Subject: robot for wrapping standing pallets

We sell packaging machines to drinks warehouses and food plants. Many of them still wrap pallets by hand where they stand, and have no room for a turntable. We want a self-propelled robot that drives round a standing load and winds stretch film on it. We would take 200 a year and can pay €7,000 each.

It must wrap any load from a half pallet (800 x 600 mm) upward, without rails or floor marks. It takes standard reels: 500 mm wide, 76 mm core, 250 mm across, 20 kg. Our tenders state a film lift of 1,600 mm, a 24 V battery supply and no more than 600 W of motors. The lowest turn must reach 50 mm below the deck of a Euro pallet, and the film pull must adjust up to 120 N.

On an open floor it should do at least 30 m/min, and inside a fence 60 m/min. People walk about nearby. Anyone its front runs into must meet only something that yields until the robot has stopped, and no foot may be crushed under the descending film. Safety functions must reach performance level d of ISO 13849-1. One person must be able to take it from load to load.

It works indoors on level concrete, for two hours between charges, and charges overnight from any 100 to 240 V socket. Parked, it must fit a bay of 1.9 x 1.5 m and pass under a 2.6 m door. It may weigh 450 kg without film, because of our customers' goods lifts. For transport it must come down to 1.5 m high.

It will be built in a sheet-metal, welding and turning shop. There is €15,000 for tooling in all, and two fitters assemble each machine.

# The design

**1. What the film and the floor ask**

The brake will be able to pull 150 N, so I design for that. At the top of the lift the middle of the film is 1.93 m up, which gives 150 × 1.93 = 290 N·m to tip the robot.

Loaded, the robot weighs about 410 kg. Steady driving needs 150 N for the film and about 80 N for rolling (2% of the weight). Starting at 0.5 m/s² adds 205 N, so 435 N in all. A 400 W transaxle with differential gives 38 N·m on 260 mm wheels: 38 / 0.13 = 290 N rated, and 80 / 0.13 = 615 N at peak. Both cases are covered.

**2. Let the load do the steering**

Motorised steering with distance sensors would follow any load, but adds a motor, a driver and safety-rated sensing to a €7,000 machine. I use a feeler wheel on an arm fixed to the steered fork. A tension spring turns the fork to the right, towards the load, and the load pushes it back.

- With the wheels straight, the spring pulls 304 N at a lever of 109 mm, or 33 N·m. The feeler then presses with 33 / 0.43 = 77 N.
- The wheelbase is 565 mm and the right-hand stop is at 44°, so the rear axle turns on a radius of 565 / tan 44° = 585 mm.
- Let go at the left stop, the spring returns ½ × 1.41 × (318² − 145²) / 1000 = 56 J. An 80 J shock absorber takes this from the arm, but only at the end; before that the arm or tiller can hit someone. A damper must slow the whole swing, and following corners with it is to be tested.

For moving between loads, a tiller on the same fork carries two travel buttons. A switch reports when it is upright, and no cycle starts without that signal.

**3. Film pull without a third motor**

Traction takes 400 W and the lift 150 W, which leaves 50 W of the 600. Powered pre-stretch at 120 N and 1 m/s needs at least 120 W, so it is out. The film wraps an 80 mm rubber roller held by a magnetic powder brake of 6 N·m: 6 / 0.04 = 150 N, set by current. At the drive's top speed of 74 m/min, 120 N would make 148 W of heat against the 150 W that the brake bears with its fan. The controller holds the robot to 60 m/min, which makes 120 W.

**4. One fixed mast**

A telescopic mast would be lower, but needs a second set of guides. The stroke of 1,612, a trolley 315 tall and two 25 mm buffers make a mast 1,977 long. Standing on the deck, it reaches 2,299 with its cap and bolts, so a fixed mast passes the door. It is two folded sheets of 2.66 mm S235 with channels welded inside as tracks.

For transport it folds forward about an M16 bolt 745 above the floor. Four M10 bolts hold its foot. The film's pull puts 150 × 1.62 / 0.15 = 1.6 kN on two of them.

**5. Chain lift with a catch**

Carriage and full reel weigh about 54 kg, or 530 N. The lift is rated at 880 N and 83 mm/s. A 20 mm screw of 5 mm lead would have to turn at 1,000 rpm, above its whirling speed over 1.7 m (1.2 × 10⁸ × 17 / 1700² ≈ 700 rpm). An 08B chain on 15-tooth sprockets has no such limit. The worm gear is self-locking. If the chain breaks, a sprung pawl drops into a drilled bar in the mast's rear slot. A drop test with a full reel must still show that it holds.

The limit switches lie 3 short of the buffers and see the axles before they are level, so a lift that stopped at their signal would lose more than 6 of its stroke. From the signal it therefore creeps on by its encoder's count, set on each machine, until the axle is level with the switch. Of the 1,612 between the buffers this leaves 1,606 in use.

**6. Film near the floor, feet under the carriage**

A Euro pallet's deck is 144 high and the film's edge comes down to 85, or 82 on the buffer. The carriage floor therefore lies at 55 there, low enough to crush a foot. An aluminium plate hangs below it, 22 above the ground, and can rise 20. By estimate a push at the worst edge trips the switch within 9, and the carriage runs on 5.5.

**7. A nose that yields**

At 35 m/min the robot runs 20 mm while the relay acts (35 ms) and 53 mm under braking at 3.2 m/s², about 75 in all. A rubber safety edge with 50 mm of travel would be used up. A laser scanner would see further, but costs too much here. I use a spring-steel band on two rods with 150 of travel, at 38 to 134 N. The rods run in ball bushes so that a slanting push does not jam them. At 60 m/min the robot needs 35 + 156, about 190 mm, so the relay frees this speed only while a fence gate reports shut.

**8. Batteries as ballast**

Two 12 V 120 Ah AGM batteries, 70 kg, lie 417 ahead of the rear axle and hold down 286 N·m. That only matches the film's pull, and the reel hangs 499 behind the axle. Two steel slabs in the nose, 32 kg together, add about 215 N·m. Mast, carriage and reel take part of this back, so the load left on the front wheels with the carriage up is still to be worked out. The 450 kg limit allows this, so dearer lithium batteries bring nothing.

**9. Making**

- **Plate and sheet, S235 and DC01:** laser-cut and folded, with one inside radius per thickness. Threads and bearing seats that must line up are cut after welding.
- **Kingpin housing:** turned and held by six M8 screws, because a weld would draw its bearing seats.
- **Lift shaft, front axle, feeler spindle and tiller pin, C45:** turned and ground.
- **Tiller and feeler arm:** bent box tube.
- **Hood:** vacuum-formed ABS, made outside, as the shop doesn't form plastic sheet. An injection tool for a hood 0.7 m wide would exceed the tooling money. Forming asks for rounded edges and a level trim line.
- **Bought:** transaxle, wheels, worm gear motor, chain, bearings, film brake, shock absorber, batteries, charger, drivers, safety relay, switches, touch panel.

**10. Cables**

All the mast's cables part at one connector under its foot, so that it can fold. An energy chain feeds the carriage. Stop button, bumper and foot guard each use two channels, and a broken core reads as a stop.

**11. Assembly and service**

1. Weld and coat the chassis, fork, mast, trolley and carriage parts.
2. Fit nose weights, kingpin housing, shock absorber, bumper rods and transaxle.
3. Put the fork in from below, then fit the bumper band.
4. Stand the mast, pin and bolt it, then fit lift drive, trolley, cap and chain.
5. Build the carriage on the bench while the second fitter works on the chassis, and bolt it to the trolley.
6. Fit control box, batteries, electrical plate and hood, then tiller and feeler.

With the tiller lowered, two screws free the hood. The mast's front covers open the lift.

**12. Check against the brief**

- **Half pallet:** to be tested on corners.
- **Reel, 1,600 lift, 24 V:** met; the lift in use is 1,612 - 2 × 3 = 1,606.
- **Motors:** met, 550 W.
- **Lowest turn:** to be tested; the reel's lower edge stops 59 below the deck, 3 above its place on the buffer, but film narrows as it stretches. Only 9 are to spare at this edge; if it loses more, the reel and the film roller must sit lower.
- **Film pull:** the brake gives 150 N by calculation, but the film's grip isn't shown. It wraps the roller by only about 155° and the reel has no brake, so it may slip below 120 N. If a test shows this, the reel needs a brake of its own. At 60 m/min 120 N makes 120 W of the brake's 150; its heat is to be tested.
- **Speed:** met, 35 and 60 m/min. The drive could do 74, but is held to 60 for stability; only sharp left turns will be slower.
- **Yielding front:** missed. With the wheels straight the tiller stands 71 behind the band, so it touches in the last few millimetres. Near either stop it stands ahead of the band, and at the left-hand one partly beside it. With the wheels straight the feeler wheel leads the band too; its arm swings back, but does not stop the robot. The band must reach further forward and to the sides, and yield sideways too, until it leads the tiller by more than the tiller runs on: 75 with the wheels straight, but 75 × 0.89 / 0.585 = 114 on the right-hand stop, where the tiller is 0.89 m from the centre of the turn. The feeler wheel's swing leaves about 180 ahead for this, and the bay 202 in width for band and feeler guard together. The feeler wheel needs its own guard that stops the robot, with a sixth input at the relay. At 30° to the left the wheel's outer edge is 2.02 m from the centre of a turn of 0.979 m, so the guard must yield by more than 75 × 2.02 / 0.979 = 155. Further left the wheel swings faster still, so a switch on the fork, with a seventh input, must hold the robot to 10 m/min there.
- **Foot:** to be tested, 14.5 of 20 used by estimate.
- **Performance level d:** to be assessed.
- **Moving by one person:** by tiller and travel buttons, not yet proven. With the tiller lowered by 45° its grip is 0.79 m from the kingpin, so holding the wheels straight takes 33 / 0.79 = 42 N; the force in turns is to be measured.
- **Two hours:** 120 × 0.7 / 31 A = 2.7 h, to be tested.
- **Overnight charge:** met, 84 Ah / 15 A = 5.6 h plus the slow final stage; sockets other than Schuko need another plug.
- **Bay and door:** met, 1,645 x 1,298 and 2,299 high, parked on the right-hand stop with the carriage down. The new band and the feeler guard will widen it, so the width is to be measured again. With the carriage up it is 2,414 high.
- **Mass:** 350 kg specified; the pieces add up to nearer 390. Both are under 450, to be weighed.
- **Transport:** met, about 1.3 m with the mast folded and the tiller off.
- **Price and tooling:** not costed; both must be worked out against €7,000 and €15,000 before release. Passive steering, the braked roller and the formed hood serve them.
- **Stability:** on the right-hand stop the drive's 74 m/min would give a side acceleration of 1.23² / 0.585 = 2.6 m/s². By estimate the inner wheel lifts at 3.2, so the controller holds the robot to 60 m/min, which gives 1.0² / 0.585 = 1.7 m/s². This still needs a tilt test. The left-hand stop, at 60°, gives a radius of 326 mm. There 74 m/min would give 1.23² / 0.326 = 4.6 m/s² and lift the wheel, and 60 still gives 1.0² / 0.326 = 3.1 m/s². The controller must therefore hold the robot to 10 once the switch on the fork reports more than 30° to the left, and whether the robot slows in time is to be tested.

**13. Before release**

The model that follows doesn't yet have the new band, the feeler guard, the damper or the steering switch with its limit of 10 m/min. These hold up its release until they are made and tested.

design.py (build123d, millimetres) builds the pieces and their assembly, and ends with product, the parts list, where each made piece names the folder of its shop programs. Its other words: bodies: what moves as one, the first standing still; joins: how the copies of a body hold; joints: a tree, each at 0 in the pose drawn; stops: copies that meet at the end of a range; couples: gears, screws, belts and cables; followers: pushed along until they touch; rolls: how it runs on the floor; springs: their two ends; cables: drawn only; order: each copy with the way it comes from, and how far; show: about six seconds of the product at work; along: threaded on before the wire is fixed; in_place: wound, tied or threaded where it sits; yearly: how many are made in a year; spec: the ratings, loads, sizes and flows of such a product; drives: what moves each axis; tools: tool points with their payload. Part 1 of 5:

FILE: design.py
"""Self-propelled pallet wrapping robot. The origin lies on the floor under the rear axle; the front is -y, the robot's right is -x."""
import functools
import math

from build123d import *


# ---------------------------------------------------------------- stock
PLATE, THICK, SHEET, MAST_T, BAND, THIN = 9.53, 6.35, 3.42, 2.66, 1.9, 1.52
THICK_R, SHEET_R, MAST_R, THIN_R = 8, 4, 3, 2  # inside radii of the folds
CHAMFER = 0.5  # lead-in of bores and shaft ends
CLEAR = {3: 3.4, 4: 4.5, 5: 5.5, 6: 6.6, 8: 9, 10: 11, 12: 13.5, 16: 17}  # clearance holes, ISO 273
HEXAGON = {8: (13, 5.3), 10: (16, 6.4), 12: (18, 7.5), 16: (24, 10)}  # ISO 4017: across flats, head
LOCK_NUT = {8: (6.8, 9.2), 10: (8.4, 11.4), 12: (10.8, 14.4), 16: (14.8, 19.6)}  # ISO 7040: hexagon, height
SOCKET_HEAD = {3: (5.5, 2.5), 5: (8.5, 4), 6: (10, 5), 8: (13, 6), 10: (16, 8)}  # ISO 4762: head, key
BUTTON_HEAD = {3: (5.7, 1.65, 2), 4: (7.6, 2.2, 2.5), 5: (9.5, 2.75, 3), 6: (10.5, 3.3, 4), 8: (14, 4.4, 5)}  # ISO 7380: head, height, key
CLINCH = {4: (5.4, 7.9, 2), 5: (6.4, 8.7, 2), 6: (8.7, 11, 4)}  # self-clinching nuts: hole, body, height
CIRCLIP = {12: (11.5, 1, 3.3, 1.8), 16: (15.2, 1, 3.7, 2.2), 20: (19, 1.2, 4, 2.6)}  # DIN 471: groove, thickness, lug, back
B6206, B6204, B6201, F6901 = (30, 62, 16), (20, 47, 14), (12, 32, 10), (12, 24, 6)  # ball bearings: bore, outside, width
F6901_FLANGE, SEAT_TIGHT = (26.5, 1.5), 0.015  # a seat is so much under the outer ring; the journals are k5
F6901_SEAT, B6201_SEAT = F6901[1] - 0.01, B6201[1] - 0.08  # reamed in steel; bored in acetal
FLOATING_SEAT = F6901[1] + 0.02  # G7: the outer ring of a plain bearing 6901 slides in it
BUSH_BORE, BUSH_OD, BUSH_L, BUSH_FLANGE = 16, 18, 12, 1  # flanged plain bushes
PIN_D = BUSH_BORE - 0.04  # what runs in them
KEY_DEPTH = {4: (2.5, 1.8), 6: (3.5, 2.8)}  # DIN 6885: in the shaft, in the hub
SENSOR_D, SENSOR_L, BUMPER_SWITCH_L = 12, 55, 70  # proximity switches, M12 x 1
WASHER_16 = 17, 30, 3  # ISO 7089: bore, outside, thickness

# ---------------------------------------------------------------- chassis
DECK_Z = 300
UNDER_Z = DECK_Z - PLATE
DOUBLER_Z = UNDER_Z - PLATE
HALF_WIDTH, NOSE_Y, WAIST_Y = 346, -445, 56  # the nose is a half circle about NOSE_Y
TAIL_X, TAIL_Y = 235, 340
SKIRT_R, SKIRT_Z, SIDE_Y, SIDE_Z, ARCH_R = 344, 240, -392, 85, 142
CLIP_Y, CLIP_Z, SIDE_HOLE = -360, 222, (-380, 214)  # the screw in each side plate holds a cable clip; a spare hole lies ahead of it
RAIL_X, RAIL_EDGE, RAIL_Z, RAIL_TAPER = 150, 225, 165, 125  # the rails taper from RAIL_TAPER to the tail
DOUBLER_R, DECK_WINDOW = 322, (95, 168, 320)  # half width, front and rear of the window under the mast
CROSS_Y = -238  # front face of the cross member
WAY_D, WAY_BORE = 40, 32  # cable ways with their grommets
FRONT_WAY, REAR_WAY, MOTOR_WAY, ISOLATOR_WAY = (-30, 0), (30, 0), (100, 0), (195, 0)
DECK_WAYS = [FRONT_WAY, REAR_WAY, MOTOR_WAY, ISOLATOR_WAY]
SMALL_WAY, SMALL_BORE = 18, 12  # those of mast and carriage
CROSS_WAY = (-10, 228)  # x, z
HOOD_PIN_D, HOOD_PIN_H = 12.7, 18
HOOD_PINS = [(0, -778), (-333, -220), (333, -220)]
WEIGHT_T, WEIGHT_R, WEIGHT_Y, WEIGHT_BOLTS = 76.2, 285, -636, [(-115, -668), (115, -668)]  # two slabs in the nose balance the mast and the film's pull
ISOLATOR_AT, ISOLATOR_D, ISOLATOR_DEPTH, ISOLATOR_FLANGE, ISOLATOR_STUD = (195, 115), 44, 50, 5, 13  # battery isolator, behind the hood
ISOLATOR_SCREWS = [(0, -31), (0, 31)]

# ---------------------------------------------------------------- drive
WHEEL_D, WHEEL_W, WHEEL_X, RIM_D = 260, 80, 250, 180  # WHEEL_X: inner face of the tyre
AXLE_Z = WHEEL_D / 2
RIM_RIB = RIM_D + 20, 28, 52  # the rib that keys the tyre on its rim: diameter, from, to
SHAFT_D, HUB_FROM, HUB_TO, WHEEL_KEY = 20, 255, 310, 40
PAD_X, PAD_Y, PAD_T = 195, 45, 12  # the transaxle's bolts
GEAR_X, MOTOR_Y, MOTOR_D, MOTOR_L, MOTOR_BRAKE_L = (-125, -50), -105, 100, 150, 38

# ---------------------------------------------------------------- steering
KINGPIN_Y = -565
STEER_RIGHT, STEER_LEFT = 44, 60
HOUSING_D, HOUSING_BORE, HOUSING_Z, HOUSING_L, COLLAR_D, KINGPIN_THREAD = 76.2, 57.15, 190, 98, 38.1, 26
HOUSING_RIM = 8  # it goes on so far over the upper bearing, into the deck
HOUSING_FLANGE_D, HOUSING_FLANGE_T, HOUSING_BOLTS = 114.3, 10, 96  # screwed on from below, so that no weld draws its seats
KINGPIN_TOP = HOUSING_Z + HOUSING_L + 0.2  # the bearings keep this end float
FORK_Z = 166  # top of the steering plate
FORK_UNDER = FORK_Z - PLATE
CHEEK_X = 35  # inner face
BEAM_W, BEAM_H, BEAM_WALL, BEAM_CORNER, BEAM_Y, BEAM_Z = 69.85, 25.4, 3.175, 4, (-232, 25), 92  # it takes the twist of a side push on the tiller
FRONT_D, FRONT_W, FRONT_HUB, SHIM, AXLE_HOLE = 150, 50, 60, 2, 20.03  # twin front wheels
AXLE_PLAY, HUB_SPACER_D, HUB_SPACER_BORE = 0.6, 25.4, 20.6  # the end play on each side takes up the fork's width and its coat
FRONT_HUB_X = CHEEK_X + THICK + AXLE_PLAY + SHIM
POST_D, POST_TOP, SPRING_R, SPRING_ANGLE = 19.05, 268, 110, 172  # the spring's post on the steering plate
PEG_TOP, PEG_ANGLE, CUSHION_D = 204, -20, 31.75  # the short peg that meets the stops
STOP_D, STOP_R, STOP_Z = 38.1, 90, 180
STOP_LEAD = 2 * math.degrees(math.asin((STOP_D + CUSHION_D) / 4 / STOP_R))
ABSORBER_D, ABSORBER_L, ABSORBER_ROD, ABSORBER_BUTTON = 25, 110, 8, (22, 12)  # it brakes the feeler arm ahead of the right-hand stop when the steering is let go
ABSORBER_STROKE, ABSORBER_RESERVE, ABSORBER_NUT = 25, 2, (32, 8)  # it is set to keep this much of its stroke at the stop
ABSORBER_X, ABSORBER_LUG_Y, ABSORBER_LUG_W, ABSORBER_LUG_T = -290, -314, 50, 12.7  # behind the skirt
FORK_CLIP, CLIP_REACH = (-58, -20), 22
SPRING_Z, EYE_X, EYE_Y, LUG_Y = 250, -105, -5, 45
STEER_SPRING = {"wire": 4.5, "outer": 42, "active_coils": 55, "free_length": 310}

# ---------------------------------------------------------------- tiller
HINGE_R, HINGE_Z, TILLER_LEAN, TILLER_DROP = 306, 174, 11, 60
BAR_W, BAR_D, BAR_WALL, BAR_CORNER, BAR_R = 60.325, 31.75, 2.5, 4, 100
BAR_TAIL, BAR_LEGS = 40, [(77, 0), (377, 6.5), (220, 21.5), (286, 54)]  # length, and angle back from the first leg
BOSS_D, BOSS_L, PIN_PLAY = 24.9, 67, 0.4
ROD_D, TAIL_STOP, SPRING_ROD = 15.875, -30, (-102, 139)  # the bar's tail meets two studs when it is down
TILLER_BUFFER, TILLER_BUFFERS = (25, 15, 6), [(x, -28) for x in (-15, 15)]  # diameter, height, stud; they take the 5 J with which the tiller comes up when it is let go
NOSE_PLATE_Z = -44, -12  # along the bar, from its pivot
CAP_T, CAP_PLAY, CAP_THREAD = 12.7, 0.3, 10  # the cap is let into the bar's end, and one screw holds it
CHEEK_NOSE, STUD_X = -338, 18  # the cheeks end flush with the bar; the tiller's spring passes between the studs
LUG_HOLE, TILLER_SENSE, BAR_WAY, BAR_WAY_D = (45, 22), (8, 42), (-17, 58), 12
TILLER_SPRING = {"wire": 4, "outer": 28, "active_coils": 26, "free_length": 142}  # it gives 3.5 to 6 N m more than the weight of the tiller asks
LOOP_D, LOOP_WALL, LOOP_R, LOOP_X, LOOP_BEND, LOOP_DOWN, LOOP_STOCK = 19.05, 1.5, 57, 103, 152, 17, 6  # LOOP_X counts from the side of the bar
TRAVEL_BUTTON_X, TRAVEL_BUTTON_L = 14, 25

# ---------------------------------------------------------------- feeler; x and y count from the kingpin
ARM_H, ARM_W, ARM_WALL, ARM_CORNER, ARM_R = 44.45, 25.4, 3.175, 4, 135
ARM_Y, ARM_START, ARM_KNEE, ARM_RISE, ARM_SLOPE, FEELER_X = 153, -35, -421, 105, 25, -777
ARM_Z = FORK_Z + PLATE + ARM_H / 2
ARM_BOLTS = [(-50, 122), (-95, 122), (-140, 122)]
ARM_BOSS_D, ARM_BOSS_L, ARM_BOSS_FLAT = 38.1, 56, 14.2
ARM_BOSS_Z = ARM_Z + ARM_RISE - ARM_BOSS_L / 2
TYRE_D, TYRE_W, TYRE_Z, FEELER_RIM, FEELER_HUB = 345, 150, 148, 194, 84
SPINDLE_D, SPINDLE_TOP, FEELER_DOWN, FEELER_UP = 20, 393, 50, 40
RIM_BOLTS, RIM_WEB = 108, 5  # four bolts hold the halves of the rim on the hub
SPINDLE_FOOT = TYRE_Z - FEELER_HUB / 2 - 6
SPINDLE_CLIPS = [TYRE_Z - FEELER_HUB / 2 - 1.2, TYRE_Z + FEELER_HUB / 2, ARM_BOSS_Z - FEELER_UP - 1.2, ARM_BOSS_Z + ARM_BOSS_L + FEELER_DOWN]

# ---------------------------------------------------------------- bumper
BUMPER_Z, BUMPER_H, BUMPER_TIP, BUMPER_END = 38, 75, -1003, -400
BUMPER_NOSE_R, BUMPER_NOSE, BUMPER_FLANK_R = 245, 56, 700  # BUMPER_NOSE: degrees to each side
BUMPER_TRAVEL = 150  # the robot stops in 76 from 35 m/min, before the fork, which stands 95 behind the band
BUMPER_SEAT, BUMPER_ARM_H, SEAT_WASHER = -458, 60, (8.4, 30, 1.5)  # the rear face of the arms that carry the band; the washer centres the spring
BAND_SCREWS = [(-422, z) for z in (-18, 18)]  # y, and the height from the band's middle
ROD_Y = BUMPER_SEAT + SEAT_WASHER[2]
GUIDE_X, GUIDE_Z, GUIDE_Y, GUIDE_D, GUIDE_L = 225, BUMPER_Z + BUMPER_H / 2, ROD_Y + BUMPER_TRAVEL, 31.75, 130  # the rods run back inside the rear wheels
BALL_BUSH, BALL_BUSH_SUNK = (14, 21, 28), 1  # linear ball bush KH1428: shaft, outside, length; the rods roll in them, so that a slanting push doesn't cock them
PLUNGER_THREAD, FLAG_REACH = 18, 38
FLAG_Y = GUIDE_Y + GUIDE_L
BUMPER_SPRING = {"wire": 2.3, "outer": 39, "active_coils": 18, "free_length": 280}  # both together give 38 N at rest and 134 N at the end

# ---------------------------------------------------------------- mast
MAST_X, MAST_FRONT, MAST_REAR, MAST_CORNER, MAST_TOP = 110, 160, 335, 28, 2287
MAST_Z, MAST_IN = DECK_Z + PLATE, MAST_X - MAST_T
MAST_SLOT, MAST_LIP, COVER_EDGE, LIP_SCREW = 20.3, 36, 8, 21  # half the rear slot; then three sizes along the slanted corner
SLOT_BAR, SLOT_BAR_WALL, SLOT_BAR_CORNER = 19.05, 2.5, 3  # it leaves two gaps of 11, too narrow for a finger, and is the catch's rack
SLOT_BAR_Y = MAST_REAR - SLOT_BAR / 2
COVER_SCREWS, HATCH_SCREWS = [930, 1365, 1800, 2247], [350, 600]
WALL_Z = 640, 790  # the wall that carries the hinge
FOOT_X, FOOT_FRONT = 150, 150
FOOT_BOLTS = [(x, y) for x in (-132, 132) for y in (170, 320)]  # all four draw out past the lift's drive
MAST_WAY, SOCKET_CUT, SOCKET_SCREWS = (REAR_WAY[0], 197), (65, 35), (83, 32)  # rectangular connector, size 10B: all the mast's cables part here before it folds
SOCKET, SOCKET_FLANGE, PLUG_H, PLUG_NECK, LOOM_Z = (73, 43, 29), (93, 4), 57, 20, 241
LOOM_CLIP, LOOM_BORE, TIE_WAY, MOTOR_EXIT = (26, 715), 22, (88, 228), (234, 565)  # on the hinge wall, in the ties, in the left wall
BARREL_D, BARREL_L, BARREL_Y, BARREL_Z, STAND_R, HINGE_LUG_X = 50.8, 212, 80, 745, 28, 66
STAND_X = BARREL_L / 2 + 0.1
CHANNEL_W, CHANNEL_H, CHANNEL_WALL, TRACK_Y = 50.8, 19.05, 3.175, 302
TIES_Z, TIE_X, TIE_Y, TIE_CLIP, TIE_CLIP_REACH = [1345, 1810, MAST_TOP - THICK], 70, (192, 270), (-18, 185), 10
CAP_SCREWS = [(x, y) for x in (-88, 88) for y in (205, 250)]

# ---------------------------------------------------------------- lift
LIFT_Y, LIFT_Z, LIFT_TRAVEL, LIFT_SHAFT = 238, 385, 1612, (-146, 202)
PITCH, TEETH, LINKS, CHAIN_ROLLER, CHAIN_PLATE, TOOTH_W, SPROCKET_D = 12.7, 15, 304, 8.51, 11.81, 7.2, 66.2  # chain 08B-1, ISO 606
PITCH_R = PITCH / 2 / math.sin(math.pi / TEETH)
IDLER_Z = LIFT_Z + (LINKS - TEETH) * PITCH / 2
IDLER_W, IDLER_AXLE_L, TAKE_UP_X = 18.3, 100, 35
LIFT_KEYS = [(10, 25), (150, 50)]  # x, length
WORM_BOLTS, WORM_W, WORM_OFFSET, LIFT_MOTOR_Z, LIFT_MOTOR_L = 75, 78, 40, 445, 130
LIFT_BRAKE_D, LIFT_BRAKE_L = 60, 42  # on the motor's tail; it stops the carriage within 5.5 of a signal
UNIT_BOLTS, UNIT_FLANGE = 90, 12  # flanged bearing unit, size 204
SET_SCREWS, SET_SCREW_L = (14, 28.5, WORM_W + 7), 8  # along sprocket, bearing unit and gearbox
BUFFER_D, BUFFER_H, BUFFER_Y = 40, 25, 295
TONGUE_X, TROLLEY_Y, TROLLEY_X = 11.7, 343, (-38, 112)
TONGUE_Z = MAST_Z + BUFFER_H, MAST_TOP - BUFFER_H - LIFT_TRAVEL
TRACK_AXLES, TRACK_AXLE_D, TRACK_ROLLER_D, TRACK_ROLLER_X, TRACK_ROLLER_W = [360, 620], 15.875, 43.5, 85.5, 15  # the rollers keep 0.7 of play in the coated channel
AXLE_SET = 0.4  # each axle is set toward the flange that it bears on, so that the carriage hangs plumb
AXLES_AT, AXLE_END = [(TRACK_Y - AXLE_SET, TRACK_AXLES[0]), (TRACK_Y + AXLE_SET, TRACK_AXLES[1])], TRACK_ROLLER_X + B6201[2] + 4
SLIDE_PAD, PAD_SHIM, PAD_THREAD = (16, 3), 1.2, 10  # a pad in each axle end guides sideways; its shim, 0.2 to 3, is picked to suit the mast
KEEPER_GAP, KEEPER_SPACER_D = 12.4, 12.7  # the keeper holds the chain on the comb, whose three teeth stand between its rollers
COMB_T, COMB_L, COMB_SEAT, COMB_TIP = THICK, 3 * PITCH, 9, 4  # COMB_TIP: beyond the rollers' middle
ANCHOR_Y, ANCHOR_Z, ANCHOR_SIZE = LIFT_Y + PITCH_R + KEEPER_GAP / 2, LIFT_Z + 9 * PITCH, (80, 76)
KEEPER_Y = ANCHOR_Y - KEEPER_GAP
ANCHOR_SCREWS = [(x, z) for x in (-29, 29) for z in (-26, 26)]
LIMIT_X, LIMIT_LEAD, TROLLEY_WAY = 62, 3, (-TONGUE_X - THICK / 2, 585)  # the switches lie LIMIT_LEAD short of the buffers
CATCH_AT, CATCH_THROW, CATCH_PIN_D, CATCH_SPACER_D, CATCH_PLAY = (300, ANCHOR_Z + 52), 14, 12, 19.05, 0.25  # the taut chain holds the pawl out of the slot bar
CATCH_SHOE, CATCH_TOOTH, CATCH_SEAT, SPIGOT = (18, 42), (21, -36), (-2, -36), (4, 4.4)  # from the pivot; the tooth as it stands when it has dropped in
RACK_D, RACK_PITCH, RACK_Z = 12, 25.4, CATCH_AT[1] + CATCH_TOOTH[1] + 2
RACK_HOLES = [RACK_Z + k * RACK_PITCH for k in range(math.ceil(LIFT_TRAVEL / RACK_PITCH))]
CATCH_SPRING = {"wire": 0.7, "outer": 10, "active_coils": 7, "free_length": 30}
CARRIER, CARRIER_ROOM, CARRIER_R, CARRIER_X = (18, 15), 10, 45, -57  # energy chain: outside, inside, bend radius
CARRIER_LOW, CARRIER_TOP, CARRIER_TAB = 470, 1280, 30  # the middle of its bend with the carriage down; its fixed end
TROUGH_Y, TROUGH_X, TROUGH_Z, TROUGH_DEPTH = MAST_FRONT + THICK, (-69, -44.5), (442, 1315), 102  # its long leg stands between the two chains
CARRIER_Y = [TROUGH_Y + THIN + CARRIER[1] / 2 + k * CARRIER_R for k in (0, 2)]  # the fixed and the moving leg
CARRIER_SCREWS, END_SCREWS, END_TAB = [CARRIER_TOP + z for z in (8, 22)], [ANCHOR_Z + z for z in (18, 31)], 3.5

# ---------------------------------------------------------------- film carriage
WEB_Y, WEB_X, BASE_Z, HEAD_Z = TROLLEY_Y + PLATE, (-105, 115), 55, 652  # HEAD_Z: top of the head plate
BASE_X, BASE_Y, BASE_TOP, HEAD_UNDER = (-184, 290), (378, 560), BASE_Z + THICK, HEAD_Z - THICK
WEB_BOLTS = [(x, z) for x in (45, 95) for z in (370, 610)]
HEAD_BOLTS, HEAD_DOWELS, DOWEL, HEAD_WAY = [(-80, 614), (-50, 614)], [(-97, 614), (-10, 614)], (6, 12), (-24, 497)
DOWEL_HOLE, END_FLOAT = 6.2, 2  # the head slips on its dowels, and may stand so much high or low on the three shafts
RIBS_X, RIB_DEPTH, RIB_TOP = [WEB_X[0], 26], 36, 588  # they hold the base square to its web
WEB_CLIPS, WEB_CLIP_REACH, CABLE_Z = [(-4, 250), (-4, 565)], 12, 622  # the cables cross over the film at CABLE_Z
FILM_IDLERS, FILM_IDLER_D, FILM_STEP_D, FILM_STEP, STUB_D = [(-22, 420), (-158, 402)], 25.4, 15, 1, 19.05
ROLLER_AT, ROLLER_D, ROLLER_TUBE, ROLLER_WALL, ROLLER_Z, ROLLER_L, SLEEVE_PLAY = (-75, 455), 80, 69.85, 2.5, 77, 510, 0.15
DISC_L, DISC_SEAT, DISC_SEAT_L, DISC_NOSE, DISC_TIGHT, STUB_SEAT, STUB_TIGHT = 18, 65.5, 10, 63.5, 0.06, 17, 0.04  # turned ends, pressed together
BRAKE_D, BRAKE_H, BRAKE_CORE, BRAKE_FINS, BRAKE_FOOT, BRAKE_BOLTS, BRAKE_KEY, BRAKE_SHAFT = 110, 50, 70, 32, 4, 82, 25, 11.98
FLEX_D, FLEX_BORE, FLEX_T, FLEX_WASHER = 96, 68, 0.76, 1  # the brake rides on the roller's shaft; this ring takes its torque and lets it tilt
FLEX_Z = HEAD_Z + FLEX_WASHER
BRAKE_Z = FLEX_Z + FLEX_T + BRAKE_FOOT
REEL_AT, REEL_D, REEL_W, REEL_CORE, REEL_Z, REEL_POST_D, REEL_POST_L = (150, 499), 250, 500, 76.2, 82, 22.225, 570  # 3 inch core; the film reaches 59 below the deck of a Euro pallet
REEL_TUBE, REEL_WALL, REEL_SEAT, HOLDER_H, HOLDER_SPIGOT, HOLDER_BORE, POST_THREAD = 50.8, 3.175, 46, 36, 25, 22.5, 26
POST_FLANGE_D, HOLDER_SCREW = 70, 12  # HOLDER_SCREW: from each end of the tube
RED_X, RED_Y, RED_H, RED_R = (-178, -8), (392, 514), 150, 20
RED_SCREW, EYE_Z, BRACKET_X, STRIP_Z = (-115, 672), 752, (-138, -100), 724
EYE_TURN, EYE_SUNK, EYE_FOLD, EYE_TAB = 25, 8, 445, (42, 16, 4)  #, to see the smallest load all round a lap; its tab: length, depth under the eye, relief
FAN, FAN_BORE, FAN_SCREWS, FAN_AT = (60, 25), 57, 50, (-66, 745)  # it blows in through the cover's rear wall, over the brake and out on the left
AIR_SLOT, AIR_PITCH, OUTLET_L, OUTLET_Z = 5, 8, 44, 32
GUARD_Z, GUARD_TRAVEL, GUARD_REAR, CAM_AT = 22, 20, 642, (4, 515)  # a push on any edge opens the switch within 9 of the travel
GUARD_TOP = GUARD_Z + SHEET
HANGERS, BASE_EAR = [(-170, 431), (276, 392), (-170, 626), (276, 626)], 34  # the guard hangs near its corners, at the rear from two ears of the base
HANGER_D, HANGER_FOOT, HANGER_HOLE, HANGER_THREAD = 9.5, (15.875, BASE_Z - GUARD_TOP - GUARD_TRAVEL), 12, 11  # the holes leave the guard room to tilt
GUARD_STUD, GUARD_WASHER = (5, 12), (5.3, 20, 1.2)
CAM_D, CAM_TIP, CAM_ANGLE, CAM_FOOT = 15.9, 8, 30, (25.4, 1.2)  # it slides in a bush, and its spring keeps it on the guard; 3.2 of lift open the switch
SWITCH, SWITCH_GAP, SWITCH_ROLLER, SWITCH_STEM, SWITCH_STROKE = (30, 56, 16), 22, 12, 8, 4  # it lies flat, under the film; SWITCH_GAP: from the cam's axis
SWITCH_SCREWS = [(x, -SWITCH_GAP - 8) for x in (-10, 10)]
GUARD_SPRING = {"wire": 0.9, "outer": 19, "active_coils": 4, "free_length": 36}
CAM_SPRING = {"wire": 1, "outer": 22, "active_coils": 3, "free_length": 39}  # 7 N where the switch's roller leaves the cone, twice the friction that this causes

# ---------------------------------------------------------------- control box
BOX_Z, BOX_H = 973, 428
BOX_PLAN = [(MAST_X + 0.5, 189.5), (138, 162), (255, 279), (201, 333), (MAST_X, 333)]
BOX_SCREWS, BOX_WAY = [(y, z) for y in (208, 258) for z in (1005, 1370)], (232, 1050)
SEAM_LIP, SEAM_SCREW, SEAM_Z = 20, 10, (1002, 1367)  # two screws hold the shell's front edge on a lip of the back
FASCIA_T, FASCIA_W, FASCIA_H, FASCIA_Z = 2.28, 150, 370, 1210
FASCIA_SCREWS = [(x, z) for x in (-66, 66) for z in (-172, 0, 172)]
SCREEN_Z, SCREEN, SCREEN_CASE, SCREEN_SCREWS = 72, (92, 115), (104, 146, 32), (88, 132)  # heights count from the fascia's middle
BUTTONS, STOP_BUTTON, PANEL_HOLE = [(x, z) for z in (-27, -82) for x in (-29, 29)], (0, -137), 22.3  # IEC 60947-5-1
BUZZER_AT, BUTTON_L, BOX_STRIP_AT = (160, 1340), 40, (150, 1130)
STRIP_SCREWS = [(-24, 0), (24, 0)]

# ---------------------------------------------------------------- under the hood
BATTERY, BATTERY_Y, BATTERY_GAP, BATTERY_PLAY, POLE = (175, 410, 240), -417, 5, 3.6, (55, 175)  # tray and strap take blocks that are 2 over size
BATTERY_X, POLE_D, POLE_H = (BATTERY[0] + BATTERY_GAP) / 2, 20, 16
BATTERY_Z = DECK_Z + SHEET
TRAY_X, TRAY_H, STRAP_W = 228, 28, 80
PAD, PAD_GAP, CUSHION = (330, 70, 10), 7, (160, 18)  # the strap squeezes the foam by 30%; the cushions take up the blocks' tolerance and leave air between them
TRAY_Y, STRAP_X = BATTERY[1] / 2 + BATTERY_PLAY, BATTERY_X + BATTERY[0] / 2 + BATTERY_PLAY  # inside
TRAY_SCREWS = [(x, BATTERY_Y + y) for x in (-208, 208) for y in (-22, 22)]
PANEL_Y, PANEL_X = -88, 235  # front face and half width of the electrical plate
PANEL_BACK = PANEL_Y + SHEET
PANEL_SCREWS, PANEL_WAYS = [(-219, -58), (219, -58)], [(20, 652)]
UNITS = {  # x, z, width, height, depth
    "Charger": (-108, 385, 160, 110, 56), "Traction controller": (108, 390, 150, 100, 42), "Contactor": (40, 505, 46, 56, 48),
    "Lift driver": (155, 505, 90, 70, 32), "Fuse holder": (45, 585, 70, 34, 42), "Safety relay": (155, 600, 94, 46, 56), "Fuse box": (-90, 476, 84, 34, 36),
    "Gate receiver": (115, 644, 70, 30, 44)}
EARTH_AT = (-205, 476)
EAR, EAR_T = 12, 3  # the units' fixing lugs
BOARD, BOARD_CORNER, BOARD_AT, SPACER = (160, 100, 1.6), 2, (-125, 560), 10
BOARD_HOLES = [(x, y) for x in (-75, 0, 75) for y in (-45, 45)]

# ---------------------------------------------------------------- hood
HOOD_WALL, HOOD_BLEND, HOOD_Z, WELL_Z = 3, 6.5, DECK_Z + 0.1, 715
FLANK_X, FLANK_Z, FLANK_LEAN = 331, 357, 0.055  # the flat flank of each fender
HOOD_LINES = {  # the left half of each character line, from the nose to the tail, in the middle of the wall
    "foot": [(0, -789, 300), (172, -743, 300), (298, -617, 300), (344, -445, 300), (344, -290, 300), (344, -140, 300), (338, -15, 300), (285, 42, 300), (150, 46, 300), (0, 46, 300)],
    "rim": [(0, -787, 330), (171, -741, 331), (296, -616, 335), (341, -445, 343), (341, -290, 353), (341, -140, 363), (334, -17, 370), (283, 38, 372), (150, 42, 372), (0, 42, 372)],
    "rim in": [(0, -777, 334), (166, -733, 335), (288, -611, 339), (330, -445, 347), (331, -290, 357), (331, -140, 367), (326, -22, 375), (277, 30, 378), (148, 36, 384), (0, 36, 384)],
    "fender": [(0, -775, 354), (165, -731, 355), (286, -610, 362), (327, -445, 398), (323, -290, 510), (318, -140, 606), (314, -30, 598), (268, 17, 580), (145, 25, 570), (0, 25, 570)],
    "fender in": [(0, -764, 358), (159, -721, 359), (276, -604, 366), (316, -445, 402), (311, -290, 514), (305, -140, 610), (301, -35, 603), (262, 11, 592), (143, 21, 585), (0, 21, 585)],
    "shoulder": [(0, -762, 378), (151, -709, 452), (259, -598, 534), (296, -445, 630), (297, -290, 706), (296, -145, 726), (292, -45, 696), (252, 2, 668), (138, 14, 660), (0, 14, 660)],
    "shoulder in": [(0, -759, 388), (140, -700, 457), (242, -588, 537), (275, -445, 630), (277, -290, 707), (276, -148, 727), (274, -55, 699), (240, -7, 679), (133, 8, 677), (0, 8, 677)],
    "brow": [(0, -757, 398), (136, -696, 484), (235, -585, 570), (268, -445, 664), (271, -290, 734), (270, -152, 751), (266, -64, 724), (232, -17, 700), (128, -1, 696), (0, -1, 696)],
    "brow in": [(0, -755, 408), (125, -689, 492), (219, -578, 575), (248, -445, 666), (252, -290, 735), (251, -156, 752), (248, -76, 728), (219, -30, 710), (121, -12, 711), (0, -12, 711)],
    "crown": [(0, -752, 420), (121, -684, 520), (212, -574, 606), (241, -443, 692), (246, -290, 755), (244, -160, 769), (239, -86, 750), (209, -44, 729), (115, -25, 727), (0, -25, 727)],
    "crown mid": [(0, -612, 632), (92, -563, 660), (162, -483, 699), (193, -382, 739), (201, -272, 769), (198, -178, 777), (185, -117, 767), (153, -83, 756), (84, -68, 753), (0, -66, 754)],
    "well": [(0, -398, 750), (62, -385, 753), (116, -352, 759), (150, -302, 768), (160, -248, 775), (152, -198, 779), (130, -160, 778), (96, -136, 776), (50, -123, 775), (0, -120, 775)],
    "well floor": [(x, y, WELL_Z) for x, y in [(0, -380), (56, -369), (104, -339), (134, -295), (142, -248), (135, -204), (116, -171), (86, -151), (45, -139), (0, -136)]],
}
HOOD_SCREWS, GLAND_AT, GLAND_HOLE = [(-50, -185), (50, -185)], (0, -185), 40  # in the well; the mains plug passes through the hole
VENT_D, VENT_Y, VENTS = 11, 17, [(16 * k, 630) for k in range(-7, 8)]  # in the rear wall, for the charger's heat
GAS_X, GAS_REACH, GAS_VENTS = 148, 16, [(-248 + 16 * k - 8, z) for k in range(-2, 4) for z in (741, 756)]  # in both walls of the well, under the crown: 23 cm2 for the batteries' gas, EN 62485-3
TOP_WALL, GLUE, TOP_DEPTH = 2, 0.1, 90  # the top panel; it reaches no further than TOP_DEPTH from its plane
TOP_PLANE = Plane((0, -450, 650), x_dir=(1, 0, 0), z_dir=Vector(0, 0, 1).rotate(Axis.X, 25))
TOP_EDGE = [(0, -752, 420), (62, -726, 476), (118, -680, 530), (170, -624, 577), (203, -566, 615), (231, -430, 701), (235, -290, 758), (234, -200, 771), (229, -140, 768), (205, -88, 757), (150, -62, 750)]
TOP_WELL = [(0, -411, 748), (121, -366, 757), (170, -262, 773), (143, -158, 778), (0, -106, 772)]
TRIM_AT, TRIM_R, TRIM_W, TRIM_T, TRIM_ARC = (-142, 440), 70, 40, 2, 200

BASE, HANG = (Align.CENTER, Align.CENTER, Align.MIN), (Align.CENTER, Align.CENTER, Align.MAX)
UP, DOWN, LEFT, RIGHT, BACK, FRONT = (0, 0, 1), (0, 0, -1), (1, 0, 0), (-1, 0, 0), (0, 1, 0), (0, -1, 0)
SIDES = (-1, 1)


# ================================================================ helpers
def at(x, y, z, way=UP, across=None):
    """The place of a piece whose z points this way."""
    return Location(Plane((x, y, z), x_dir=across or (BACK if way[0] else LEFT), z_dir=way))


def polar(r, angle):
    return r * math.cos(math.radians(angle)), r * math.sin(math.radians(angle))


def corners(w, h):
    return [(x * w / 2, y * h / 2) for x in SIDES for y in SIDES]


def outline(*points):
    """A polygon; a third number rounds that corner."""
    with BuildSketch() as sketch:
        Polygon(*(p[:2] for p in points), align=None)
        for x, y, *radius in points:
            if any(radius):
                fillet(sketch.vertices().sort_by_distance((x, y, 0))[0], radius[0])
    return sketch.sketch


def mirrored(*half):
    """The corners of an outline that is symmetric about x = 0."""
    return [*half, *((-p[0], *p[1:]) for p in half[::-1] if p[0])]


def folded(t, r, *path):
    """The section of a sheet that lies to the left of this path, with the inside radius r at each fold."""
    points = [Vector(p) for p in path]
    ways = [(b - a).normalized() for a, b in zip(points, points[1:])]
    near, far = [], []
    for p, a, b in zip(points, ways[:1] + ways, ways + ways[-1:]):
        q, turn = p + Vector(UP).cross(a + b) * (t / (1 + a.dot(b))), round(a.cross(b).Z, 6)
        near.append((p.X, p.Y, turn and r + t * (turn > 0)))
        far.append((q.X, q.Y, turn and r + t * (turn < 0)))
    return outline(*near, *far[::-1])


def spin(*profile):
    """Adds the solid that a half section of (radius, z) sweeps about the z axis."""
    revolve(Plane.XZ * outline(*profile), Axis.Z)


def holes(d, points, plane=Plane.XY, reach=30):
    """Cuts round holes square to a plane, this far to each side of it."""
    with Locations(plane), Locations(*points):
        Cylinder(d / 2, 2 * reach, mode=Mode.SUBTRACT)


def block(x, y, z, mode=Mode.ADD):
    """Adds or cuts a box between two values on each axis."""
    with Locations((sum(x) / 2, sum(y) / 2, sum(z) / 2)):
        Box(abs(x[1] - x[0]), abs(y[1] - y[0]), abs(z[1] - z[0]), mode=mode)


def round_bar(d, z0, z1, place=Location(), mode=Mode.ADD):
    with Locations(place * Pos(0, 0, z0)):
        Cylinder(d / 2, z1 - z0, align=BASE, mode=mode)


def prism(af, z0, z1, mode=Mode.ADD):
    """Adds or cuts a hexagon."""
    extrude(Plane.XY.offset(z0) * outline(*(polar(af / math.sqrt(3), 60 * k) for k in range(6))), z1 - z0, mode=mode)


def lead_in(part, *diameters, size=CHAMFER):
    """Chamfers the rims of these diameters at both ends of a round piece."""
    levels = part.edges().filter_by(GeomType.CIRCLE).group_by(Axis.Z)
    chamfer([e for e in levels[0] + levels[-1] if any(abs(2 * e.radius - d) < 0.005 for d in diameters)], size)


def circlip_grooves(d, *places):
    """Cuts a DIN 471 groove for each circlip that lies from z upward."""
    groove, t = CIRCLIP[d][:2]
    for z in places:
        revolve(Plane.XZ * outline((groove / 2, z - 0.05), (d, z - 0.05), (d, z + t + 0.05), (groove / 2, z + t + 0.05)), Axis.Z, mode=Mode.SUBTRACT)


def tapped_end(d, depth, z, way, place=Location()):
    """Cuts a blind thread, with the tap drill's run-on and point, into the end at z that looks this way."""
    core, run = {5: 4.2, 6: 5, 8: 6.8, 12: 10.2}[d] / 2, depth + d / 2
    profile = [(0, 0), (d / 2, 0), (d / 2, depth), (core, depth), (core, run), (0, run + 0.6 * core)]
    revolve(place * (Plane.XZ * outline(*((r, z - way * h) for r, h in profile))), Axis.Z.located(place), mode=Mode.SUBTRACT)


def keyway(d, width, length, z):
    """Cuts a DIN 6885 keyway into the +x side of a shaft."""
    with BuildSketch() as slot:
        SlotOverall(length, width, rotation=90)
    extrude(Plane.YZ.offset(d / 2 - KEY_DEPTH[width][0]) * Pos(0, z) * slot.sketch, width, mode=Mode.SUBTRACT)


def keyed_bore(d, width, z0, z1):
    round_bar(d, z0, z1, mode=Mode.SUBTRACT)
    block((0, d / 2 + KEY_DEPTH[width][1]), (-width / 2, width / 2), (z0, z1), Mode.SUBTRACT)


def box_section(w, h, wall, r):
    with BuildSketch() as section:
        RectangleRounded(w, h, r)
        RectangleRounded(w - 2 * wall, h - 2 * wall, r - wall, mode=Mode.SUBTRACT)
    return section.sketch


def tube(d, bore, length):
    with BuildPart() as piece:
        round_bar(d, 0, length)
        if bore:
            round_bar(bore, 0, length, mode=Mode.SUBTRACT)
    return piece.part


# ---------------------------------------------------------------- frames of the moving groups
KINGPIN = Pos(0, KINGPIN_Y, 0)
FORK = KINGPIN * Rot(0, 0, -STEER_RIGHT)
HINGE = Pos(0, -HINGE_R, HINGE_Z) * Rot(TILLER_LEAN, 0, 0)  # on the fork
TILLER = FORK * HINGE
BAR_PATH = [(0, -BAR_TAIL), (0, 0)]
for leg, lean in BAR_LEGS:
    BAR_PATH.append((BAR_PATH[-1][0] + polar(leg, lean)[1], BAR_PATH[-1][1] + polar(leg, lean)[0]))
del BAR_PATH[1]
GRIP = TILLER * Pos(0, *BAR_PATH[-1]) * Rot(-BAR_LEGS[-1][1], 0, 0)
FEELER = KINGPIN * Pos(FEELER_X, ARM_Y, 0)
ABSORBER = at(ABSORBER_X, KINGPIN_Y + ARM_Y + ARM_W / 2, ARM_Z, BACK)  # where its button meets the arm
FACE = at(*(Vector(BOX_PLAN[1]) + Vector(BOX_PLAN[2]) + Vector(0, 0, 2 * FASCIA_Z)) / 2, (1, -1, 0), (1, 1, 0))
ACROSS = Plane.YZ.location  # lays a flat piece's x and y on y and z
UPRIGHT = Plane.XZ.location  # lays them on x and z; its thickness then points to the front
NOSE_PLATE = TILLER * Pos(0, -BAR_D / 2 - TILLER_BUFFER[1], 0) * UPRIGHT
CAP_SCREW = at(0, -BAR_D / 2, -CAP_T / 2, FRONT)  # on the grip
SEAMS = [at(*BOX_PLAN[0], z, (-1, -1, 0), (1, -1, 0)) * Pos(SEAM_SCREW, 0, 0) for z in SEAM_Z]


def spot(frame, *point):
    return (frame * Pos(*point)).position


def about(centre, points):
    return [(centre[0] + u, centre[1] + v) for u, v in points]


STOPS = [spot(KINGPIN, *polar(STOP_R, a), 0) for a in (PEG_ANGLE - STEER_RIGHT - STOP_LEAD, PEG_ANGLE + STEER_LEFT + STOP_LEAD)]
PEG_AT, POST_AT = polar(STOP_R, PEG_ANGLE), polar(SPRING_R, SPRING_ANGLE)
DOWN_STUD = tuple(spot(HINGE * Rot(TILLER_DROP, 0, 0), 0, (BAR_D + ROD_D) / 2, TAIL_STOP))[1:]
HOUSING_SCREWS = [spot(KINGPIN, *polar(HOUSING_BOLTS / 2, 30 + 60 * k), 0) for k in range(6)]
TILLER_SENSOR = tuple(spot(HINGE, 0, *TILLER_SENSE))[1:]


def between(a, b, short_a, short_b):
    """The two ends of a spring that hooks on at a and b."""
    way = (b - a).normalized()
    return a + way * short_a, b - way * short_b


STEER_ENDS = between(spot(FORK, *POST_AT, SPRING_Z), Vector(EYE_X, EYE_Y, SPRING_Z), POST_D / 2, 10)
TILLER_ENDS = between(spot(FORK, 0, *SPRING_ROD), spot(TILLER, 0, *LUG_HOLE), ROD_D / 2, 12)
STEER_SPRING["fitted_length"] = (STEER_ENDS[1] - STEER_ENDS[0]).length
TILLER_SPRING["fitted_length"] = (TILLER_ENDS[1] - TILLER_ENDS[0]).length
BUMPER_SPRING["fitted_length"] = CROSS_Y - BUMPER_SEAT
CATCH_ENDS = [Vector(0, y, CATCH_AT[1] + CATCH_SEAT[1]) for y in (ANCHOR_Y + PLATE, CATCH_AT[0] + CATCH_SEAT[0])]
CATCH_SPRING["fitted_length"] = (CATCH_ENDS[1] - CATCH_ENDS[0]).length
GUARD_SPRING["fitted_length"] = BASE_Z - GUARD_TOP
CAM_SPRING["fitted_length"] = BASE_Z - GUARD_TOP - CAM_FOOT[1]


def lip(side, along, z, out=0):
    """A place on the mast's slanted corner, so far along it from the side wall, looking outward."""
    return at(side * MAST_X, MAST_FRONT + MAST_CORNER, z, (side, -1, 0), (-side, -1, 0)) * Pos(along, 0, out)


def on_panel(x, z, out=0):
    """A place on the electrical plate; the piece's y points up."""
    return at(x, PANEL_BACK + out, z, BACK, RIGHT)


def ears(name):
    x, z, w, h, depth = UNITS[name]
    return [(s * (w + EAR) / 2, k * (h / 2 - 12)) for s in SIDES for k in (SIDES if h > 60 else (0,))]


UNIT_SCREWS = [(x - u, z + v) for name, (x, z, *size) in UNITS.items() for u, v in ears(name)]
PANEL_NUTS = [*UNIT_SCREWS, EARTH_AT]
BOARD_POSTS = [(BOARD_AT[0] + u, BOARD_AT[1] + v) for u, v in BOARD_HOLES]


# ================================================================ chassis
def make_deck():
    half, front, rear = DECK_WINDOW
    with BuildPart() as deck:
        extrude(outline(*mirrored((HALF_WIDTH, NOSE_Y), (HALF_WIDTH, WAIST_Y, 4), (TAIL_X, 145, 60), (TAIL_X, 235, 40), (FOOT_X + 15, TAIL_Y, 20))), PLATE)
        round_bar(2 * HALF_WIDTH, 0, PLATE, Pos(0, NOSE_Y))
        extrude(outline(*mirrored((half, front, 12), (half, rear, 12))), PLATE, mode=Mode.SUBTRACT)
        nose_holes()
        holes(WAY_D, DECK_WAYS)
        holes(HOOD_PIN_D + 0.3, HOOD_PINS)
        holes(CLEAR[10], FOOT_BOLTS)
        holes(8, [*TRAY_SCREWS, *PANEL_SCREWS])
        holes(ISOLATOR_D + 1, [ISOLATOR_AT])
        holes(5, about(ISOLATOR_AT, ISOLATOR_SCREWS))
    return deck.part


def nose_holes():
    holes(HOUSING_D + 0.4, [(0, KINGPIN_Y)])
    holes(8, HOUSING_SCREWS)
    holes(STOP_D + 0.4, STOPS)
    holes(CLEAR[12], WEIGHT_BOLTS)


def make_deck_doubler():
    with BuildPart() as doubler:  # it stiffens the deck under the batteries, the kingpin and the stops, and its weight keeps the steered wheels down
        extrude(outline(*mirrored((DOUBLER_R, NOSE_Y), (DOUBLER_R, CROSS_Y - 8, 15))), PLATE)
        round_bar(2 * DOUBLER_R, 0, PLATE, Pos(0, NOSE_Y))
        block((-HALF_WIDTH, HALF_WIDTH), (CROSS_Y - 8, 0), (0, PLATE), Mode.SUBTRACT)
        nose_holes()
        holes(14, TRAY_SCREWS)
    return doubler.part


def make_nose_weight():
    with BuildPart() as weight:
        with BuildSketch() as plan:
            with Locations((0, NOSE_Y)):
                Circle(WEIGHT_R)
            with Locations((0, WEIGHT_Y)):
                Rectangle(2 * WEIGHT_R, 2 * WEIGHT_R, align=(Align.CENTER, Align.MIN), mode=Mode.SUBTRACT)
            fillet(plan.vertices(), 10)
        extrude(amount=WEIGHT_T)
        holes(CLEAR[12], WEIGHT_BOLTS, reach=WEIGHT_T)
    return weight.part


def make_skirt():
    with BuildPart() as skirt:
        with BuildSketch():
            for r, mode in ((SKIRT_R, Mode.ADD), (SKIRT_R - THICK, Mode.SUBTRACT)):
                SlotCenterToCenter(-2 * NOSE_Y, 2 * r, rotation=90, mode=mode)
        extrude(amount=UNDER_Z)
        nose = NOSE_Y - SKIRT_R - 1
        side = outline((nose, SKIRT_Z), (SIDE_Y, SKIRT_Z, 10), (SIDE_Y, SIDE_Z, 15), (0, SIDE_Z), (WAIST_Y - 4, AXLE_Z), (WAIST_Y - 4, UNDER_Z), (nose, UNDER_Z))
        extrude(Plane.YZ * side, HALF_WIDTH, both=True, mode=Mode.INTERSECT)
        holes(2 * ARCH_R, [(0, AXLE_Z)], Plane.YZ, HALF_WIDTH)
        holes(CLEAR[8], [(CLIP_Y, CLIP_Z), SIDE_HOLE], Plane.YZ, HALF_WIDTH)
    return skirt.part


def frame_rail(side):
    with BuildPart() as rail:
        section = folded(THICK, THICK_R, (RAIL_X, UNDER_Z), (RAIL_X, RAIL_Z), (RAIL_EDGE, RAIL_Z))
        extrude(Plane.XZ.offset(2 - TAIL_Y) * section, TAIL_Y - 2 - CROSS_Y - PLATE)
        taper = outline((RAIL_TAPER, 0), (RAIL_TAPER, RAIL_Z + 20), (TAIL_Y, UNDER_Z - 45), (TAIL_Y, 0))
        extrude(Plane.YZ * taper, HALF_WIDTH, both=True, mode=Mode.SUBTRACT)
        holes(CLEAR[10], [(PAD_X, -PAD_Y), (PAD_X, PAD_Y)], Plane.XY.offset(RAIL_Z))
        if side < 0:
            mirror(about=Plane.YZ, mode=Mode.REPLACE)
    return rail.part


def make_left_rail():
    return frame_rail(1)


def make_right_rail():
    return frame_rail(-1)


def make_cross_member():
    inside, foot, leg = SKIRT_R - THICK - 0.1, GUIDE_Z - 30, GUIDE_X - FLAG_REACH - 22
    with BuildPart() as member:
        extrude(outline(*mirrored((leg - 40, RAIL_Z, 20), (leg, foot, 15), (inside - 14, foot, 15), (inside, SIDE_Z + 10), (inside, UNDER_Z))), PLATE)
        with BuildSketch():  # the steering spring swings in this window
            with Locations((EYE_X + 8, SPRING_Z)):
                RectangleRounded(80, 56, 12)
        extrude(amount=PLATE, mode=Mode.SUBTRACT)
        holes(WAY_D, [CROSS_WAY])
        holes(GUIDE_D + 0.25, [(s * GUIDE_X, GUIDE_Z) for s in SIDES])
        holes(SENSOR_D, [(s * (GUIDE_X - FLAG_REACH), GUIDE_Z) for s in SIDES])
    return member.part

def make_kingpin_housing():
    flange = DOUBLER_Z - HOUSING_Z
    with BuildPart() as housing:
        round_bar(HOUSING_D, 0, HOUSING_L + HOUSING_RIM)
        round_bar(HOUSING_FLANGE_D, flange - HOUSING_FLANGE_T, flange)
        round_bar(HOUSING_BORE, 0, HOUSING_L, mode=Mode.SUBTRACT)
        for low, high in ((0, B6206[2]), (HOUSING_L - B6206[2], HOUSING_L + HOUSING_RIM)):  # seats of two bearings 6206
            round_bar(B6206[1] - SEAT_TIGHT, low, high, mode=Mode.SUBTRACT)
        lead_in(housing, HOUSING_D, B6206[1] - SEAT_TIGHT)
        holes(CLEAR[8], [(p.X, p.Y - KINGPIN_Y) for p in HOUSING_SCREWS], Plane.XY.offset(flange), 2 * HOUSING_FLANGE_T)
    return housing.part


def make_spring_lug():
    with BuildPart() as lug:
        extrude(outline(*mirrored((16, -18, 10), (32, UNDER_Z - SPRING_Z))), PLATE)
        holes(CLEAR[10], [(0, 0)])
    return lug.part


def make_hood_pin():
    with BuildPart() as pin:
        round_bar(HOOD_PIN_D, 0, PLATE + HOOD_PIN_H)
        chamfer(pin.edges().sort_by(Axis.Z)[-1], 2)
    return pin.part


def make_hinge_stand():
    low = DECK_Z - BARREL_Z
    with BuildPart() as stand:
        extrude(outline((-20, low), (64, low), (STAND_R, STAND_R, 24), (-STAND_R, STAND_R, 24)), PLATE)
        holes(16.5, [(0, 0)])
    return stand.part


def make_steering_stop():
    with BuildPart() as stop:
        round_bar(STOP_D, 0, DECK_Z - 4 - STOP_Z)  # its weld lies under the deck's face
        lead_in(stop, STOP_D, size=1)
    return stop.part


def make_absorber_lug():
    half, top = ABSORBER_LUG_W / 2, DOUBLER_Z - ARM_Z
    with BuildPart() as lug:
        extrude(outline(*mirrored((half, -half, 20), (half, top))), ABSORBER_LUG_T)
        holes(ABSORBER_D + 0.5, [(0, 0)])  # shock absorber, M25 x 1.5
    return lug.part


# ================================================================ steering
def make_steering_plate():
    with BuildPart() as plate:
        extrude(outline((108, 5, 15), (-30, 52, 30), (-125, 82, 20), (-222, -22, 15), (-50, -90, 15), (50, -90, 15), (118, -48, 15)), PLATE)
        holes(B6206[0] + 0.2, [(0, 0)])
        holes(POST_D + 0.25, [PEG_AT, POST_AT])
        holes(CLEAR[10], [spot(Rot(0, 0, STEER_RIGHT), *p, 0) for p in ARM_BOLTS])
        holes(8, [FORK_CLIP])
    return plate.part


def make_stop_peg():
    with BuildPart() as peg:
        round_bar(POST_D, 0, PEG_TOP - FORK_UNDER)
        lead_in(peg, POST_D, size=1)
    return peg.part


def make_stop_cushion():
    return tube(CUSHION_D, POST_D + SLEEVE_PLAY, PEG_TOP - FORK_Z)


def make_fork_beam():
    with BuildPart() as beam:
        extrude(box_section(BEAM_W, BEAM_H, BEAM_WALL, BEAM_CORNER), BEAM_Y[1] - BEAM_Y[0])
    return beam.part


def make_kingpin():
    top = KINGPIN_TOP - FORK_UNDER
    with BuildPart() as pin:
        round_bar(B6206[0], 0, top)  # two bearings 6206
        round_bar(COLLAR_D, PLATE, HOUSING_Z - FORK_UNDER)
        lead_in(pin, B6206[0], size=1)
        tapped_end(12, KINGPIN_THREAD, top, 1)
    return pin.part


def make_spring_post():
    hook = SPRING_Z - FORK_UNDER
    with BuildPart() as post:
        round_bar(POST_D, 0, POST_TOP - FORK_UNDER)
        lead_in(post, POST_D, size=1)
        revolve(Plane.XZ * outline((8, hook - 2.5), (POST_D, hook - 2.5), (POST_D, hook + 2.5), (8, hook + 2.5)), Axis.Z, mode=Mode.SUBTRACT)  # for the spring's hook
    return post.part


def make_fork_cheek():
    axle = FRONT_D / 2
    with BuildPart() as cheek:
        extrude(outline((45, FORK_UNDER), (-215, FORK_UNDER, 40), (-294, 234, 12), (CHEEK_NOSE, 234, 20), (CHEEK_NOSE, 122, 6),
                        (BEAM_Y[0] - 20, 122, 10), (BEAM_Y[0] - 6, BEAM_Z - 4, 8), (-52, BEAM_Z - 4, 20), (-28, axle - 27, 24), (28, axle - 27, 24)), THICK)
        holes(AXLE_HOLE, [(0, axle)])
        holes(ROD_D + 0.225, [DOWN_STUD, SPRING_ROD])
        holes(BUSH_BORE, [(-HINGE_R, HINGE_Z)])
        holes(SENSOR_D, [TILLER_SENSOR])
    return cheek.part


def make_nose_plate():
    with BuildPart() as plate:
        block((-CHEEK_X, CHEEK_X), NOSE_PLATE_Z, (0, THICK))
        holes(TILLER_BUFFER[2], TILLER_BUFFERS)
    return plate.part


def make_fork_rod():
    return tube(ROD_D, 0, 2 * (CHEEK_X + THICK))


def make_fork_stud():
    return tube(ROD_D, 0, CHEEK_X + THICK - STUD_X)


def clipped_pin(d, nominal, span):
    """A pin about its middle, with a circlip outside each end of the span."""
    t = CIRCLIP[nominal][1]
    with BuildPart() as pin:
        round_bar(d, -span / 2 - t - 3, span / 2 + t + 3)
        lead_in(pin, d)
        circlip_grooves(nominal, -span / 2 - t, span / 2)
    return pin.part


def make_front_axle():
    return clipped_pin(B6204[0], 20, 2 * (FRONT_HUB_X + FRONT_HUB))


def make_hub_spacer():
    return tube(HUB_SPACER_D, HUB_SPACER_BORE, FRONT_HUB - 2 * B6204[2])


def make_tiller_pin():
    return clipped_pin(PIN_D, 16, 2 * (CHEEK_X + THICK + WASHER_16[2] + PIN_PLAY))


# ================================================================ tiller
def make_tiller_bar():
    with BuildPart() as bar:
        with BuildLine(Plane.YZ) as path:
            FilletPolyline(*BAR_PATH, radius=BAR_R)
        sweep(Pos(0, 0, -BAR_TAIL) * box_section(BAR_W, BAR_D, BAR_WALL, BAR_CORNER), path.wire())
        holes(BOSS_D + 0.1, [(0, 0)], Plane.YZ, BAR_W)
        holes(BAR_WAY_D, [BAR_WAY], Plane.XZ.offset(-BAR_D / 2), 6)  # the buttons' cable leaves here
        holes(CLEAR[5], [(0, 0)], Plane(TILLER.inverse() * GRIP * CAP_SCREW), 2 * BAR_WALL)
    return bar.part


def bushed_sleeve(d, bore, length):
    with BuildPart() as sleeve:
        round_bar(d, 0, length)
        round_bar(bore, 0, length, mode=Mode.SUBTRACT)  # H7, for a bush at each end
        lead_in(sleeve, d, bore)
    return sleeve.part


def make_tiller_boss():
    return bushed_sleeve(BOSS_D, BUSH_OD, BOSS_L)


def make_tiller_lug():
    y, z = LUG_HOLE
    with BuildPart() as lug:
        extrude(outline((BAR_D / 2, z - 11), (y + 11, z - 10, 7), (y + 11, z + 9, 7), (BAR_D / 2, z + 29)), THICK)
        holes(8, [LUG_HOLE])
    return lug.part


def bar_inside():
    """What fits into the bar and lies against its front wall."""
    with BuildSketch() as section:
        with Locations((0, -CAP_PLAY)):
            RectangleRounded(BAR_W - 2 * (BAR_WALL + CAP_PLAY), BAR_D - 2 * (BAR_WALL + CAP_PLAY), 2)
    return section.sketch


def make_tiller_heel():
    with BuildPart() as heel:  # it props the bar's wall where the buffers bear
        extrude(bar_inside(), THICK)
    return heel.part


def make_tiller_cap():
    with BuildPart() as cap:  # the buttons are screwed in and plugged up before it goes into the bar
        extrude(bar_inside(), -CAP_T)
        holes(16, [(s * TRAVEL_BUTTON_X, 0) for s in SIDES])  # M16 x 1
        tapped_end(5, CAP_THREAD, -BAR_WALL, 1, CAP_SCREW)
    return cap.part


LOOP_CORNER = LOOP_X + LOOP_R * math.tan(math.radians(LOOP_BEND / 2))
LOOP_PATH = [(0, 0), (LOOP_CORNER, 0), (-LOOP_STOCK, (LOOP_CORNER + LOOP_STOCK) * math.tan(math.radians(LOOP_BEND)))]


def make_handle_loop():
    with BuildPart() as handle:
        with BuildLine() as path:
            FilletPolyline(*LOOP_PATH, radius=LOOP_R)
        with BuildSketch(Plane.YZ):
            Circle(LOOP_D / 2)
            Circle(LOOP_D / 2 - LOOP_WALL, mode=Mode.SUBTRACT)
        sweep(path=path.wire())
        split(bisect_by=Plane.YZ)  # both ends lie on the bar
    return handle.part


# ================================================================ feeler
ARM_PATH = [(ARM_START, 0), (ARM_KNEE, 0), (ARM_KNEE - ARM_RISE / math.tan(math.radians(ARM_SLOPE)), ARM_RISE), (FEELER_X + ARM_BOSS_FLAT, ARM_RISE)]


def make_feeler_arm():
    with BuildPart() as arm:
        with BuildLine(Plane.XZ) as path:
            FilletPolyline(*ARM_PATH, radius=ARM_R)
        sweep(Plane.YZ.offset(ARM_START) * box_section(ARM_W, ARM_H, ARM_WALL, ARM_CORNER), path.wire())
    return arm.part


def make_arm_flange():
    (near, y), far = ARM_BOLTS[0], ARM_BOLTS[-1][0]
    with BuildPart() as flange:
        extrude(outline((near + 25, y - 16, 8), (near + 25, ARM_Y + 19, 8), (far - 25, ARM_Y + 19, 8), (far - 25, y - 16, 8)), PLATE)
        holes(CLEAR[10], ARM_BOLTS)
    return flange.part


def make_arm_boss():
    with BuildPart() as boss:
        round_bar(ARM_BOSS_D, 0, ARM_BOSS_L)
        round_bar(SPINDLE_D, 0, ARM_BOSS_L, mode=Mode.SUBTRACT)
        lead_in(boss, ARM_BOSS_D, SPINDLE_D)
        block((ARM_BOSS_FLAT, ARM_BOSS_D), (-ARM_BOSS_D, ARM_BOSS_D), (0, ARM_BOSS_L), Mode.SUBTRACT)  # the arm butts on this flat
        holes(8, [(0, ARM_BOSS_L / 2)], Plane.YZ.offset(-ARM_BOSS_D / 2), ARM_BOSS_D / 2)  # clamp bolt
    return boss.part


def make_feeler_spindle():
    seat, top = SPINDLE_CLIPS[1] - SPINDLE_FOOT, SPINDLE_TOP - SPINDLE_FOOT
    with BuildPart() as spindle:
        round_bar(SPINDLE_D, 0, seat)  # two bearings 6204
        round_bar(SPINDLE_D - 0.05, seat, top)  # slides in the boss
        lead_in(spindle, SPINDLE_D, SPINDLE_D - 0.05, size=1)
        circlip_grooves(SPINDLE_D, *(z - SPINDLE_FOOT for z in SPINDLE_CLIPS))
    return spindle.part
